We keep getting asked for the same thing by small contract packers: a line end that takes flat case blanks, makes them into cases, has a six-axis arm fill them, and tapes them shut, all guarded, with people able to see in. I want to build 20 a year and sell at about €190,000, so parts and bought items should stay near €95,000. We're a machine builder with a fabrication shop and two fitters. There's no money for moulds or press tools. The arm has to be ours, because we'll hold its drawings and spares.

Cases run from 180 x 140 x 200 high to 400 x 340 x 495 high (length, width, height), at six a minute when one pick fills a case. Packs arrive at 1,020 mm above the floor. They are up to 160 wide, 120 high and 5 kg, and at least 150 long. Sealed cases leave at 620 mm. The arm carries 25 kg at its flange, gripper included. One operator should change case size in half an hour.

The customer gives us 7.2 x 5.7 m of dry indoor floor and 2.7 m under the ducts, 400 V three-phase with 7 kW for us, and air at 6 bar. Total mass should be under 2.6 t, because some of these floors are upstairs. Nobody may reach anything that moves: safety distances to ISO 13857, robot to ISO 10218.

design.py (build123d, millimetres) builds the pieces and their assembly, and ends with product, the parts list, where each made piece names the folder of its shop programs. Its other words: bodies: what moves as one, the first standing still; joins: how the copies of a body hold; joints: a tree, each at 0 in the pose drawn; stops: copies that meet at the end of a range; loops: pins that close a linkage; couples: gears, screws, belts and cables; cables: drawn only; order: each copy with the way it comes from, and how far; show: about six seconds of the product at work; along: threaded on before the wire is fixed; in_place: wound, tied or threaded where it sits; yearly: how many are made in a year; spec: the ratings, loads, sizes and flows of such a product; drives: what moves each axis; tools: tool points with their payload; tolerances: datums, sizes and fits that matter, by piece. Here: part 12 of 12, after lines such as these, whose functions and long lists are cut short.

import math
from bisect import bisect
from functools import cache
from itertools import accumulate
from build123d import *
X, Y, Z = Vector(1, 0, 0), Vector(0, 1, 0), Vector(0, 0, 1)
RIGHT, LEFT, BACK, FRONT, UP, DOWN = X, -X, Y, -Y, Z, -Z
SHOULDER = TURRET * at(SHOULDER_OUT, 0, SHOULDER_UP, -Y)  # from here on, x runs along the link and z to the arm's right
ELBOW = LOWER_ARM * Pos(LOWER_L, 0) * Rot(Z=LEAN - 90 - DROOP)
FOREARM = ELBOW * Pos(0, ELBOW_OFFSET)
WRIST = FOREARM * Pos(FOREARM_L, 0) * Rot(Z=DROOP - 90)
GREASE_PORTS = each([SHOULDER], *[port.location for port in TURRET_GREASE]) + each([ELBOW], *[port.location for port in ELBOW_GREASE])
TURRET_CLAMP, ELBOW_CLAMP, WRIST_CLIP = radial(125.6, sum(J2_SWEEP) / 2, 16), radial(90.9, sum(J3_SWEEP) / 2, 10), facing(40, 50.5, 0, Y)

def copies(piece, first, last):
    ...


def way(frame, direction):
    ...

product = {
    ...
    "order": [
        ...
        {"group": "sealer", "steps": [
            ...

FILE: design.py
            {"put": [*copies("Light curtain", 1, 2)], "from": RIGHT, "travel": 200},
            {"put": [*copies("Button screw M6x12, lock patch", 62, 65)], "from": RIGHT, "travel": 200},
        ]},
        {"put": ["@sealer"], "from": RIGHT, "travel": 140},
        {"put": [*copies("Button screw M6x12, lock patch", 39, 42)], "path": [UP * 30, LEFT * 100]},
        {"group": "arm", "steps": [
            {"put": ["Turret-1"]},
            {"put": ["Grease nipple-1"], "from": way(GREASE_PORTS[0], Z), "travel": 60},
            {"put": ["Grease nipple-2"], "from": way(GREASE_PORTS[1], Z), "travel": 60},
            {"put": ["Grease nipple-3"], "from": way(GREASE_PORTS[2], Z), "travel": 60},
            {"put": ["Grease nipple-4"], "from": way(GREASE_PORTS[3], Z), "travel": 60},
            {"put": ["Harness clamp-1"], "from": way(SHOULDER, TURRET_CLAMP.z_dir), "travel": 60},
            {"group": "J1 reducer", "steps": [
                {"put": ["J1 reducer case-1", "J1 reducer output-1", "J1 reducer input-1"]},
                {"put": ["J1 centre gear-1"], "from": UP, "travel": 30},
            ]},
            {"put": ["@J1 reducer"], "from": DOWN, "travel": 110},
            {"put": [*copies("Cap screw M10x35, thread lock", 13, 24)], "from": DOWN, "travel": 80},
            {"group": "base", "steps": [
                {"put": ["Arm base-1"]},
                {"put": ["J1 sleeve seal-1"], "from": UP, "travel": 30},
            ]},
            {"put": ["@base"], "from": DOWN, "travel": 20},
            {"put": [*copies("Cap screw M12x40, thread lock", 1, 9)], "from": DOWN, "travel": 150},
            {"put": ["J1 cable sleeve-1"], "from": UP, "travel": 170},
            {"put": ["Big servo ring-1"], "from": UP, "travel": 360},
            {"group": "J1 motor", "steps": [
                {"put": ["Big servo stator-1", "Big servo rotor-1"]},
                {"put": ["J1 pinion-1"], "from": DOWN, "travel": 30},
            ]},
            {"put": ["@J1 motor"], "from": UP, "travel": 360},
            {"put": ["J2 reducer case-1", "J2 reducer output-1", "J2 reducer input-1"], "from": way(SHOULDER, Z), "travel": 160},
            {"put": ["J2 stop-1"], "from": way(SHOULDER, Z), "travel": 150},
            {"put": [*copies("Cap screw M10x55, thread lock", 1, 12)], "from": way(SHOULDER, Z), "travel": 150},
            {"put": ["Big servo ring-2"], "from": way(SHOULDER, -Z), "travel": 200},
            {"put": ["Big servo stator-2", "Big servo rotor-2"], "from": way(SHOULDER, -Z), "travel": 200},
            {"put": [*copies("Cap screw M8x25, thread lock", 1, 4)], "from": UP, "travel": 130},
            {"put": [*copies("Cap screw M8x25, thread lock", 5, 8)], "from": way(SHOULDER, -Z), "travel": 130},
            {"group": "lower arm", "steps": [
                {"put": ["Lower arm-1"]},
                {"put": [*copies("Stop pin", 1, 2), *copies("Harness bush", 1, 2)], "from": way(SHOULDER, -Z), "travel": 50},
            ]},
            {"put": ["@lower arm"], "from": way(SHOULDER, Z), "travel": 100},
            {"put": [*copies("Cap screw M12x40, thread lock", 10, 21)], "from": way(SHOULDER, Z), "travel": 150},
            {"group": "elbow", "steps": [
                {"put": ["Elbow housing-1"]},
                {"put": ["Grease nipple-5"], "from": way(GREASE_PORTS[4], Z), "travel": 60},
                {"put": ["Grease nipple-6"], "from": way(GREASE_PORTS[5], Z), "travel": 60},
                {"put": ["Grease nipple-7"], "from": way(GREASE_PORTS[6], Z), "travel": 60},
                {"put": ["Grease nipple-8"], "from": way(GREASE_PORTS[7], Z), "travel": 60},
                {"put": ["Harness clamp-2"], "from": way(ELBOW, ELBOW_CLAMP.z_dir), "travel": 60},
                {"put": ["Panel grommet-3"], "from": way(FOREARM, -X), "travel": 60},
                {"put": ["J3 reducer case-1", "J3 reducer output-1", "J3 reducer input-1"], "from": way(SHOULDER, Z), "travel": 60},
                {"put": ["J3 stop-1"], "from": way(SHOULDER, Z), "travel": 90},
                {"put": [*copies("Cap screw M8x40, thread lock", 1, 12)], "from": way(SHOULDER, Z), "travel": 90},
                {"put": ["Elbow servo ring-1"], "from": way(SHOULDER, -Z), "travel": 230},
                {"put": ["Elbow servo stator-1", "Elbow servo rotor-1"], "from": way(SHOULDER, -Z), "travel": 230},
                {"put": [*copies("Cap screw M6x20, thread lock", 21, 24)], "from": way(SHOULDER, -Z), "travel": 120},
                {"put": ["Motor cap-1"], "from": way(SHOULDER, -Z), "travel": 100},
                {"put": [*copies("Button screw M4x8, lock patch", 1, 4)], "from": way(SHOULDER, -Z), "travel": 100},
                {"put": ["Tool coupling-1"], "from": way(FOREARM, Y), "travel": 100},
                {"put": ["Tail bearing outer-1", "Tail bearing inner-1"], "from": way(FOREARM, -X), "travel": 150},
                {"group": "J4 shaft", "steps": [
                    {"put": ["J4 hollow shaft-1"]},
                    {"put": ["Roll shaft key-1"], "from": way(FOREARM, Y), "travel": 20},
                    {"put": ["J4 gear-1"], "from": way(FOREARM, -X), "travel": 90},
                ]},
                {"put": ["@J4 shaft"], "from": way(FOREARM, X), "travel": 350},
                {"put": ["Roll servo ring-1"], "from": way(FOREARM, -X), "travel": 300},
                {"group": "J4 motor", "steps": [
                    {"put": ["Roll servo stator-1", "Roll servo rotor-1"]},
                    {"put": ["J4 pinion-1"], "from": way(FOREARM, X), "travel": 50},
                ]},
                {"put": ["@J4 motor"], "from": way(FOREARM, -X), "travel": 300},
                {"put": [*copies("Cap screw M5x20, thread lock", 1, 4)], "from": way(FOREARM, -X), "travel": 130},
            ]},
            {"put": ["@elbow"], "from": way(SHOULDER, -Z), "travel": 40},
            {"put": [*copies("Cap screw M10x40, thread lock", 1, 9)], "from": way(SHOULDER, Z), "travel": 150},
            {"put": ["Shoulder cover-1"], "from": UP, "travel": 280},
            {"put": ["Elbow cover-1"], "from": UP, "travel": 180},
            {"put": [*copies("Button screw M4x8, lock patch", 5, 12)], "from": way(SHOULDER, Z), "travel": 50},
            {"put": ["J4 circular spline-1", "J4 flexspline-1", "J4 wave generator-1"], "from": way(FOREARM, X), "travel": 120},
            {"put": [*copies("Cap screw M6x25, thread lock", 7, 14)], "from": way(FOREARM, X), "travel": 120},
            {"put": ["Forearm flange-1"], "from": way(FOREARM, X), "travel": 60},
            {"put": [*copies("Cap screw M8x25, thread lock", 9, 16)], "from": way(FOREARM, X), "travel": 60},
            {"group": "forearm", "steps": [
                {"put": ["Forearm-1"]},
                {"put": ["J4 cable sleeve-1"], "from": way(FOREARM, -X), "travel": 90},
                {"put": ["Wrist housing-1"], "from": UP, "travel": 220},
                {"put": ["J5 circular spline-1", "J5 flexspline-1", "J5 wave generator-1"], "from": way(SHOULDER, Z), "travel": 90},
                {"put": [*copies("Cap screw M5x20, thread lock", 5, 12)], "from": way(SHOULDER, Z), "travel": 80},
                {"put": [*copies("Cap screw M6x20, thread lock", 25, 30)], "from": way(SHOULDER, -Z), "travel": 120},
                {"put": ["J6 gearbox case-1", "Tool flange-1", "J6 gearbox input-1"], "from": DOWN, "travel": 100},
                {"put": ["Hose clip-1"], "from": way(WRIST, Y), "travel": 60},
                {"put": [*copies("Cap screw M5x20, thread lock", 13, 18)], "from": DOWN, "travel": 60},
                {"put": ["Wrist bearing outer-1", "Wrist bearing inner-1"], "from": way(SHOULDER, -Z), "travel": 60},
                {"group": "trunnion", "steps": [
                    {"put": ["Wrist trunnion-1"]},
                    {"put": ["Shaft bearing outer-1", "Shaft bearing inner-1"], "from": way(SHOULDER, -Z), "travel": 30},
                    {"put": ["Shaft bearing outer-2", "Shaft bearing inner-2"], "from": way(SHOULDER, Z), "travel": 30},
                    {"put": ["J6 cross shaft-1"], "from": way(SHOULDER, -Z), "travel": 90},
                    {"put": ["Cross shaft key-1"], "from": way(FOREARM, X), "travel": 20},
                    {"put": ["Gearbox input key-1"], "from": way(FOREARM, X), "travel": 20},
                ]},
                {"put": ["@trunnion"], "from": way(SHOULDER, -Z), "travel": 90},
                {"put": [*copies("Cap screw M5x20, thread lock", 19, 22)], "from": way(SHOULDER, -Z), "travel": 50},
                {"group": "J5 motor", "steps": [
                    {"put": ["Wrist servo stator-1", "Wrist servo rotor-1"]},
                    {"put": ["Motor plate-1"], "from": way(SHOULDER, Z), "travel": 50},
                    {"put": [*copies("Cap screw M4x12, thread lock", 1, 4)], "from": way(SHOULDER, Z), "travel": 40},
                ]},
                {"put": ["@J5 motor"], "from": way(SHOULDER, Z), "travel": 150},
                {"group": "J6 motor", "steps": [
                    {"put": ["Wrist servo stator-2", "Wrist servo rotor-2"]},
                    {"put": ["Motor plate-2"], "from": way(SHOULDER, -Z), "travel": 50},
                    {"put": [*copies("Cap screw M4x12, thread lock", 5, 8)], "from": way(SHOULDER, -Z), "travel": 40},
                ]},
                {"put": ["@J6 motor"], "from": way(SHOULDER, -Z), "travel": 170},
                {"put": [*copies("Button screw M5x16, lock patch", 25, 28)], "from": way(SHOULDER, Z), "travel": 60},
                {"put": [*copies("Button screw M5x16, lock patch", 29, 32)], "from": way(SHOULDER, -Z), "travel": 80},
                {"put": ["Timing pulley-1"], "from": way(SHOULDER, Z), "travel": 30},
                {"put": ["Timing pulley-2"], "from": way(SHOULDER, -Z), "travel": 40},
                {"put": ["Timing pulley-3"], "from": way(SHOULDER, Z), "travel": 50},
                {"put": ["Timing pulley-4"], "from": way(SHOULDER, -Z), "travel": 30},
                {"put": ["J5 belt-1"], "in_place": "wound"},
                {"put": ["J6 belt-1"], "in_place": "wound"},
            ]},
            {"put": ["@forearm"], "from": way(FOREARM, X), "travel": 350},
            {"put": [*copies("Cap screw M6x25, thread lock", 15, 18)], "path": [way(FOREARM, -X) * 27, way(FOREARM, Y) * 130]},
            {"put": [*copies("Cap screw M6x25, thread lock", 19, 22)], "path": [way(FOREARM, -X) * 27, way(FOREARM, -Y) * 130]},
            {"put": ["Belt cover-1"], "from": way(SHOULDER, Z), "travel": 80},
            {"put": ["Belt cover-2"], "from": way(SHOULDER, -Z), "travel": 90},
            {"put": [*copies("Cap screw M5x45, thread lock", 1, 3)], "from": way(SHOULDER, Z), "travel": 100},
            {"put": [*copies("Cap screw M5x45, thread lock", 4, 6)], "from": way(SHOULDER, -Z), "travel": 110},
            {"group": "connector plate", "steps": [
                {"put": ["Connector plate-1"]},
                {"put": ["Earth stud-4"], "from": UP, "travel": 80},
                {"put": ["Earth lug-1"], "from": LEFT, "travel": 20},
                {"put": ["Earth nut-1"], "from": LEFT, "travel": 20},
                {"put": [*copies("Harness socket", 1, 2)], "from": RIGHT, "travel": 50},
                {"put": ["Lead grommet-7"], "from": RIGHT, "travel": 50},
                {"put": [*copies("Cap screw M4x12, thread lock", 9, 16)], "from": RIGHT, "travel": 50},
                {"put": [*copies("Board spacer", 1, 4)], "from": LEFT, "travel": 20},
                {"put": ["Brake board-1"], "from": LEFT, "travel": 40},
                {"put": [*copies("Cap screw M3x6, thread lock", 1, 4)], "from": LEFT, "travel": 20},
            ]},
            {"put": ["@connector plate"], "from": RIGHT, "travel": 30},
            {"put": [*copies("Button screw M5x16, lock patch", 33, 36)], "from": RIGHT, "travel": 30},
        ]},
        {"put": ["@arm"], "path": [BACK * 60, UP * 590]},
        {"put": ["Base dowel-1"], "path": [UP * 50, BACK * 150]},
        {"put": ["Base dowel-2"], "path": [UP * 50, LEFT * 150]},
        {"put": [*copies("Cap screw M16x45, thread lock", 1, 2)], "from": UP, "travel": 160},
        {"put": ["Cap screw M16x45, thread lock-3"], "path": [UP * 60, BACK * 100]},
        {"put": ["Cap screw M16x45, thread lock-4"], "path": [UP * 100, BACK * 120]},
        {"put": ["Flange dowel-1"], "path": [DOWN * 30, LEFT * 100]},
        {"put": ["Tool stem-1"], "path": [DOWN * 30, LEFT * 100]},
        {"put": [*copies("Cap screw M6x20, thread lock", 31, 34)], "path": [DOWN * 160, LEFT * 100]},
        {"group": "vacuum tool", "steps": [
            {"put": ["Vacuum chamber-1"]},
            {"put": ["Chamber seal-1"], "from": UP, "travel": 20},
            {"put": ["Tool plate-1"], "from": UP, "travel": 40},
            {"put": [*copies("Cap screw M6x35, thread lock", 3, 12)], "from": DOWN, "travel": 50},
            {"put": [*copies("Flange dowel", 2, 3)], "from": UP, "travel": 20},
            {"put": [*copies("Suction cup", 1, 12)], "from": DOWN, "travel": 20},
            {"put": [*copies("Vacuum ejector", 1, 2)], "from": UP, "travel": 30},
        ]},
        {"put": ["@vacuum tool"], "path": [DOWN * 10, LEFT * 250, FRONT * 100]},
        {"put": ["Cap screw M6x20, thread lock-35", "Cap screw M6x20, thread lock-38"], "path": [UP * 60, RIGHT * 100]},
        {"put": [*copies("Cap screw M6x20, thread lock", 36, 37)], "path": [UP * 60, LEFT * 100]},
        {"put": ["Centre pane-1"], "path": [BACK * 30, UP * 100]},
        {"put": ["Left pane-1"], "from": LEFT, "travel": 10},
        {"put": ["Left upper pane-1"], "from": LEFT, "travel": 10},
        {"put": ["Left lower pane-1"], "from": LEFT, "travel": 10},
        {"put": ["Right pane-1"], "from": RIGHT, "travel": 10},
        {"put": ["Entry pane-1"], "path": [LEFT * 60, BACK * 1370]},
        {"put": ["Filler pane-1"], "from": LEFT, "travel": 90},
        {"put": ["Filler pane-2"], "from": RIGHT, "travel": 90},
        {"put": [*copies("Washer screw M6x16", 21, 26)], "path": [BACK * 30, UP * 100]},
        {"put": [*copies("Washer screw M6x16", 27, 40), *copies("Washer screw M6x16", 51, 52)], "from": LEFT, "travel": 30},
        {"put": [*copies("Washer screw M6x16", 41, 44), *copies("Washer screw M6x16", 53, 54)], "from": RIGHT, "travel": 30},
        {"put": [*copies("Washer screw M6x16", 45, 47)], "path": [LEFT * 60, FRONT * 100]},
        {"put": [*copies("Washer screw M6x16", 48, 50)], "path": [LEFT * 60, UP * 100]},
        {"put": [*copies("Washer screw M6x16", 87, 88)], "from": LEFT, "travel": 60},
        {"put": ["Cable entry-1"], "path": [LEFT * 60, UP * 100]},
        {"put": [*copies("Washer screw M6x16", 55, 56)], "from": RIGHT, "travel": 30},
        {"put": ["Panel grommet-1"], "from": BACK, "travel": 20},
        {"put": ["Panel grommet-2"], "path": [DOWN * 600, FRONT * 120]},
        {"put": ["Request box-1"], "from": FRONT, "travel": 70},
        {"put": [*copies("Button screw M6x12, lock patch", 43, 44)], "path": [RIGHT * 30, FRONT * 100]},
        {"group": "operator panel", "steps": [
            {"put": ["Operator plate-1"]},
            {"put": ["Touch panel-1", "Touch glass-1"], "from": FRONT, "travel": 60},
            {"put": [*copies("Button screw M4x8, lock patch", 13, 16)], "from": BACK, "travel": 60},
            {"put": [*copies("Push button", 2, 5)], "from": FRONT, "travel": 60},
            {"put": ["Stop collar-1"], "from": FRONT, "travel": 10},
            {"put": ["Emergency stop button-1"], "from": FRONT, "travel": 60},
            {"put": [*copies("Button nut", 2, 6)], "from": BACK, "travel": 60},
        ]},
        {"put": ["@operator panel"], "from": FRONT, "travel": 90},
        {"put": [*copies("Button screw M6x12, lock patch", 45, 48)], "from": FRONT, "travel": 20},
        {"put": [*copies("Door catch", 5, 6)], "from": FRONT, "travel": 60},
        {"put": ["Door catch-7"], "from": BACK, "travel": 60},
        {"group": "left door", "steps": [
            {"put": ["Wide door-1"]},
            {"put": ["Door stiffener-1"], "from": BACK, "travel": 20},
            {"put": [*copies("Washer screw M6x20", 29, 32)], "from": FRONT, "travel": 30},
        ]},
        {"put": ["@left door"], "from": FRONT, "travel": 120},
        {"group": "right door", "steps": [
            {"put": ["Narrow door-1"]},
            {"put": ["Door stiffener-2"], "from": BACK, "travel": 20},
            {"put": [*copies("Washer screw M6x20", 33, 36)], "from": FRONT, "travel": 30},
        ]},
        {"put": ["@right door"], "from": FRONT, "travel": 120},
        {"group": "rear door", "steps": [
            {"put": ["Wide door-2"]},
            {"put": ["Door stiffener-3"], "from": FRONT, "travel": 20},
            {"put": [*copies("Washer screw M6x20", 37, 40)], "from": BACK, "travel": 30},
        ]},
        {"put": ["@rear door"], "from": BACK, "travel": 120},
        {"put": ["Hinge post leaf-1", "Hinge door leaf-1"], "from": UP, "travel": 220},
        {"put": ["Hinge post leaf-2", "Hinge door leaf-2"], "from": UP, "travel": 220},
        {"put": ["Hinge post leaf-3", "Hinge door leaf-3"], "from": UP, "travel": 220},
        {"put": ["Hinge post leaf-4", "Hinge door leaf-4"], "from": FRONT, "travel": 10},
        {"put": ["Hinge post leaf-5", "Hinge door leaf-5"], "from": UP, "travel": 220},
        {"put": ["Hinge post leaf-6", "Hinge door leaf-6"], "from": UP, "travel": 220},
        {"put": [*copies("Washer screw M6x20", 5, 12)], "from": FRONT, "travel": 50},
        {"put": [*copies("Washer screw M6x20", 13, 16)], "from": BACK, "travel": 50},
        {"put": ["Washer screw M6x16-57"], "path": [BACK * 250, RIGHT * 100]},
        {"put": ["Washer screw M6x16-58"], "path": [BACK * 160, RIGHT * 100, UP * 300, RIGHT * 250]},
        {"put": [*copies("Washer screw M6x16", 63, 64)], "path": [BACK * 160, LEFT * 300]},
        {"put": [*copies("Washer screw M6x16", 59, 62)], "path": [BACK * 400, UP * 100]},
        {"put": [*copies("Washer screw M6x16", 65, 68)], "path": [FRONT * 400, UP * 100]},
        {"put": [*copies("Lead grommet", 3, 4)], "from": BACK, "travel": 20},
        {"put": ["Lead grommet-5"], "from": FRONT, "travel": 20},
        {"put": ["Door interlock-1"], "from": FRONT, "travel": 10},
        {"put": ["Door interlock-2"], "from": UP, "travel": 380},
        {"put": ["Door interlock-3"], "from": BACK, "travel": 60},
        {"put": [*copies("Washer screw M6x20", 17, 20)], "from": FRONT, "travel": 70},
        {"put": [*copies("Washer screw M6x20", 21, 22)], "from": BACK, "travel": 70},
        {"put": [*copies("Lock strike", 1, 2)], "from": FRONT, "travel": 60},
        {"put": ["Lock strike-3"], "from": BACK, "travel": 60},
        {"put": [*copies("Door handle", 1, 3)], "from": UP, "travel": 160},
        {"put": [*copies("Washer screw M6x20", 23, 26)], "path": [BACK * 100, UP * 100]},
        {"put": [*copies("Washer screw M6x20", 27, 28)], "path": [FRONT * 100, UP * 100]},
        {"put": ["Stop box-1"], "from": BACK, "travel": 80},
        {"put": [*copies("Button screw M6x12, lock patch", 58, 59)], "from": BACK, "travel": 80},
        {"put": ["Stop collar-2"], "from": BACK, "travel": 80},
        {"put": ["Emergency stop button-2", "Push button-6"], "from": BACK, "travel": 80},
        {"put": ["Stop box-2"], "from": FRONT, "travel": 80},
        {"put": [*copies("Button screw M6x12, lock patch", 60, 61)], "from": FRONT, "travel": 80},
        {"put": ["Stop collar-3"], "from": FRONT, "travel": 80},
        {"put": ["Emergency stop button-3", "Push button-7"], "from": FRONT, "travel": 80},
        {"put": [*copies("Stop collar", 4, 5)], "from": RIGHT, "travel": 60},
        {"put": [*copies("Emergency stop button", 4, 5)], "from": RIGHT, "travel": 60},
        {"put": ["Button nut-12"], "path": [LEFT * 60, UP * 400]},
        {"put": ["Beacon base-1"], "from": UP, "travel": 40},
        {"put": ["Button nut-7"], "from": DOWN, "travel": 40},
        {"put": ["Green lamp-1"], "from": UP, "travel": 20},
        {"put": ["Amber lamp-1"], "from": UP, "travel": 20},
        {"put": ["Red lamp-1"], "from": UP, "travel": 20},
        {"put": ["Teach pendant-1"], "from": BACK, "travel": 100},
        {"put": [*copies("Button screw M6x12, lock patch", 66, 67)], "from": BACK, "travel": 100},
        {"put": ["Loom grommet-1"], "from": LEFT, "travel": 300},
        {"put": ["Loom grommet-2"], "from": FRONT, "travel": 300},
        {"put": ["Cable gland strip-1"], "from": DOWN, "travel": 30},
        {"put": ["Earth lug-2"], "from": RIGHT, "travel": 20},
        {"put": ["Earth lug-3"], "from": LEFT, "travel": 20},
        {"put": ["Earth lug-4"], "from": FRONT, "travel": 20},
        {"put": ["Earth nut-2"], "from": RIGHT, "travel": 20},
        {"put": ["Earth nut-3"], "from": LEFT, "travel": 20},
        {"put": ["Earth nut-4"], "from": FRONT, "travel": 20},
        {"put": [*copies("Rivet nut", 39, 46)], "from": RIGHT, "travel": 30},
        {"put": [*copies("Rivet nut", 47, 50)], "from": LEFT, "travel": 30},
        {"put": [*copies("Rivet nut", 51, 52)], "from": FRONT, "travel": 30},
        {"put": [*copies("Rivet nut", 53, 62)], "from": RIGHT, "travel": 30},
        {"put": [*copies("DIN rail", 1, 4)], "from": RIGHT, "travel": 100},
        {"put": [*copies("DIN rail", 5, 6)], "from": LEFT, "travel": 100},
        {"put": ["DIN rail-7"], "from": FRONT, "travel": 100},
        {"put": [*copies("Wire duct", 1, 3)], "from": RIGHT, "travel": 150},
        {"put": ["Servo amplifier-1"], "from": RIGHT, "travel": 310},
        {"put": [*copies("Button screw M6x16, lock patch", 23, 30), *copies("Button screw M6x16, lock patch", 37, 46)], "from": RIGHT, "travel": 110},
        {"put": [*copies("Button screw M6x16, lock patch", 31, 34)], "from": LEFT, "travel": 110},
        {"put": [*copies("Button screw M6x16, lock patch", 35, 36)], "from": FRONT, "travel": 110},
        {"put": ["Main isolator-1"], "from": RIGHT, "travel": 370},
        {"put": [*copies("Circuit breaker", 1, 2)], "from": RIGHT, "travel": 170},
        {"put": ["Circuit breaker-3"], "from": LEFT, "travel": 170},
        {"put": ["Circuit breaker-4"], "from": FRONT, "travel": 150},
        {"put": [*copies("Safety contactor", 1, 2)], "from": RIGHT, "travel": 200},
        {"put": ["Power supply-1"], "from": RIGHT, "travel": 220},
        {"put": ["Logic controller-1"], "from": RIGHT, "travel": 170},
        {"put": ["Safety controller-1"], "from": RIGHT, "travel": 210},
        {"put": ["Circuit protector-1"], "from": RIGHT, "travel": 200},

        {"put": [*copies("Inverter", 1, 3)], "from": RIGHT, "travel": 240},
        {"put": [*copies("Motor starter", 1, 2)], "from": LEFT, "travel": 190},
        {"put": [*copies("Motor starter", 3, 4)], "from": FRONT, "travel": 150},
        {"put": ["Remote IO-1"], "from": LEFT, "travel": 170},
        {"put": ["Remote IO-2"], "from": FRONT, "travel": 150},
        {"put": [*copies("Terminal row", 1, 3)], "from": RIGHT, "travel": 140},
        {"put": ["Terminal row-4"], "from": LEFT, "travel": 140},
        {"put": ["Terminal row-5"], "from": FRONT, "travel": 140},
        {"put": ["Door buffer-1"], "from": RIGHT, "travel": 50},
        {"put": ["Door buffer-2"], "from": LEFT, "travel": 50},
        {"put": ["Door buffer-3"], "from": FRONT, "travel": 50},
        {"put": [*copies("Door catch", 1, 2)], "from": FRONT, "travel": 20},
        {"put": ["Door catch-3"], "from": BACK, "travel": 20},
        {"group": "main cabinet door", "steps": [
            {"put": ["Main cabinet door-1"]},
            {"put": ["Earth stud-5"], "from": LEFT, "travel": 30},
            {"put": ["Earth lug-5"], "from": LEFT, "travel": 20},
            {"put": ["Earth nut-5"], "from": LEFT, "travel": 20},
            {"put": ["Isolator handle-1"], "from": RIGHT, "travel": 30},
            {"put": ["Button nut-8"], "from": LEFT, "travel": 30},
            {"put": ["Filter fan-1"], "from": RIGHT, "travel": 110},
            {"put": ["Outlet filter-1"], "from": RIGHT, "travel": 40},
            {"put": ["Cam lock housing-1", "Cam lock spindle-1"], "from": RIGHT, "travel": 50},
            {"put": ["Button nut-9"], "from": LEFT, "travel": 50},
            {"put": ["Lock cam-1"], "from": LEFT, "travel": 20},
            {"put": ["Button screw M6x12, lock patch-49"], "from": LEFT, "travel": 20},
        ]},
        {"put": ["@main cabinet door"], "from": RIGHT, "travel": 100},
        {"group": "erector cabinet door", "steps": [
            {"put": ["Erector cabinet door-1"]},
            {"put": ["Earth stud-6"], "from": RIGHT, "travel": 30},
            {"put": ["Earth lug-6"], "from": RIGHT, "travel": 20},
            {"put": ["Earth nut-6"], "from": RIGHT, "travel": 20},
            {"put": ["Cam lock housing-2", "Cam lock spindle-2"], "from": LEFT, "travel": 50},
            {"put": ["Button nut-10"], "from": RIGHT, "travel": 50},
            {"put": ["Lock cam-2"], "from": RIGHT, "travel": 20},
            {"put": ["Button screw M6x12, lock patch-50"], "from": RIGHT, "travel": 20},
        ]},
        {"put": ["@erector cabinet door"], "from": LEFT, "travel": 50},
        {"group": "sealer cabinet door", "steps": [
            {"put": ["Sealer cabinet door-1"]},
            {"put": ["Earth stud-7"], "from": BACK, "travel": 30},
            {"put": ["Earth lug-7"], "from": BACK, "travel": 20},
            {"put": ["Earth nut-7"], "from": BACK, "travel": 20},
            {"put": ["Cam lock housing-3", "Cam lock spindle-3"], "from": FRONT, "travel": 50},
            {"put": ["Button nut-11"], "from": BACK, "travel": 50},
            {"put": ["Lock cam-3"], "from": BACK, "travel": 20},
            {"put": ["Button screw M6x12, lock patch-51"], "from": BACK, "travel": 20},
        ]},
        {"put": ["@sealer cabinet door"], "from": FRONT, "travel": 50},
        {"put": ["Transfer door-1"], "path": [FRONT * 30, UP * 100]},
        {"put": ["Transfer door-2"], "from": BACK, "travel": 30},
        {"group": "sealer door", "steps": [
            {"put": ["Sealer door-1"]},
            {"put": ["Door handle-4"], "from": UP, "travel": 230},
            {"put": [*copies("Button screw M6x12, lock patch", 52, 53)], "from": BACK, "travel": 50},
        ]},
        {"put": ["@sealer door"], "from": FRONT, "travel": 30},
        {"put": ["Weld hinge frame leaf-1", "Weld hinge door leaf-1"], "from": UP, "travel": 150},
        {"put": ["Weld hinge frame leaf-2", "Weld hinge door leaf-2"], "from": UP, "travel": 150},
        {"put": ["Weld hinge frame leaf-3", "Weld hinge door leaf-3"], "from": UP, "travel": 150},
        {"put": ["Weld hinge frame leaf-4", "Weld hinge door leaf-4"], "from": UP, "travel": 150},
        {"put": ["Weld hinge frame leaf-5", "Weld hinge door leaf-5"], "from": UP, "travel": 150},
        {"put": ["Weld hinge frame leaf-6", "Weld hinge door leaf-6"], "from": UP, "travel": 130},
        {"put": ["Weld hinge frame leaf-7", "Weld hinge door leaf-7"], "from": UP, "travel": 150},
        {"put": ["Weld hinge frame leaf-8", "Weld hinge door leaf-8"], "from": FRONT, "travel": 20},
        {"put": ["Weld hinge frame leaf-9", "Weld hinge door leaf-9"], "from": FRONT, "travel": 20},
        {"put": ["Weld hinge frame leaf-10", "Weld hinge door leaf-10"], "from": FRONT, "travel": 20},
        {"put": ["Weld hinge frame leaf-11", "Weld hinge door leaf-11"], "from": UP, "travel": 150},
        {"put": ["Weld hinge frame leaf-12", "Weld hinge door leaf-12"], "from": BACK, "travel": 10},
        {"put": ["Main door gasket-1"], "in_place": "wound"},
        {"put": ["Erector door gasket-1"], "in_place": "wound"},
        {"put": ["Sealer door gasket-1"], "in_place": "wound"},
        {"put": ["Flush pull-1"], "from": FRONT, "travel": 30},
        {"put": ["Flush pull-2"], "from": BACK, "travel": 30},
        {"put": ["Door catch-4"], "from": BACK, "travel": 60},
        {"put": ["Erector back panel-1"], "from": BACK, "travel": 60},
        {"put": ["Weld hinge frame leaf-13", "Weld hinge door leaf-13"], "from": BACK, "travel": 40},
        {"put": ["Weld hinge frame leaf-14", "Weld hinge door leaf-14"], "from": BACK, "travel": 40},
        {"put": ["Flush pull-3"], "from": BACK, "travel": 40},
    ],
}
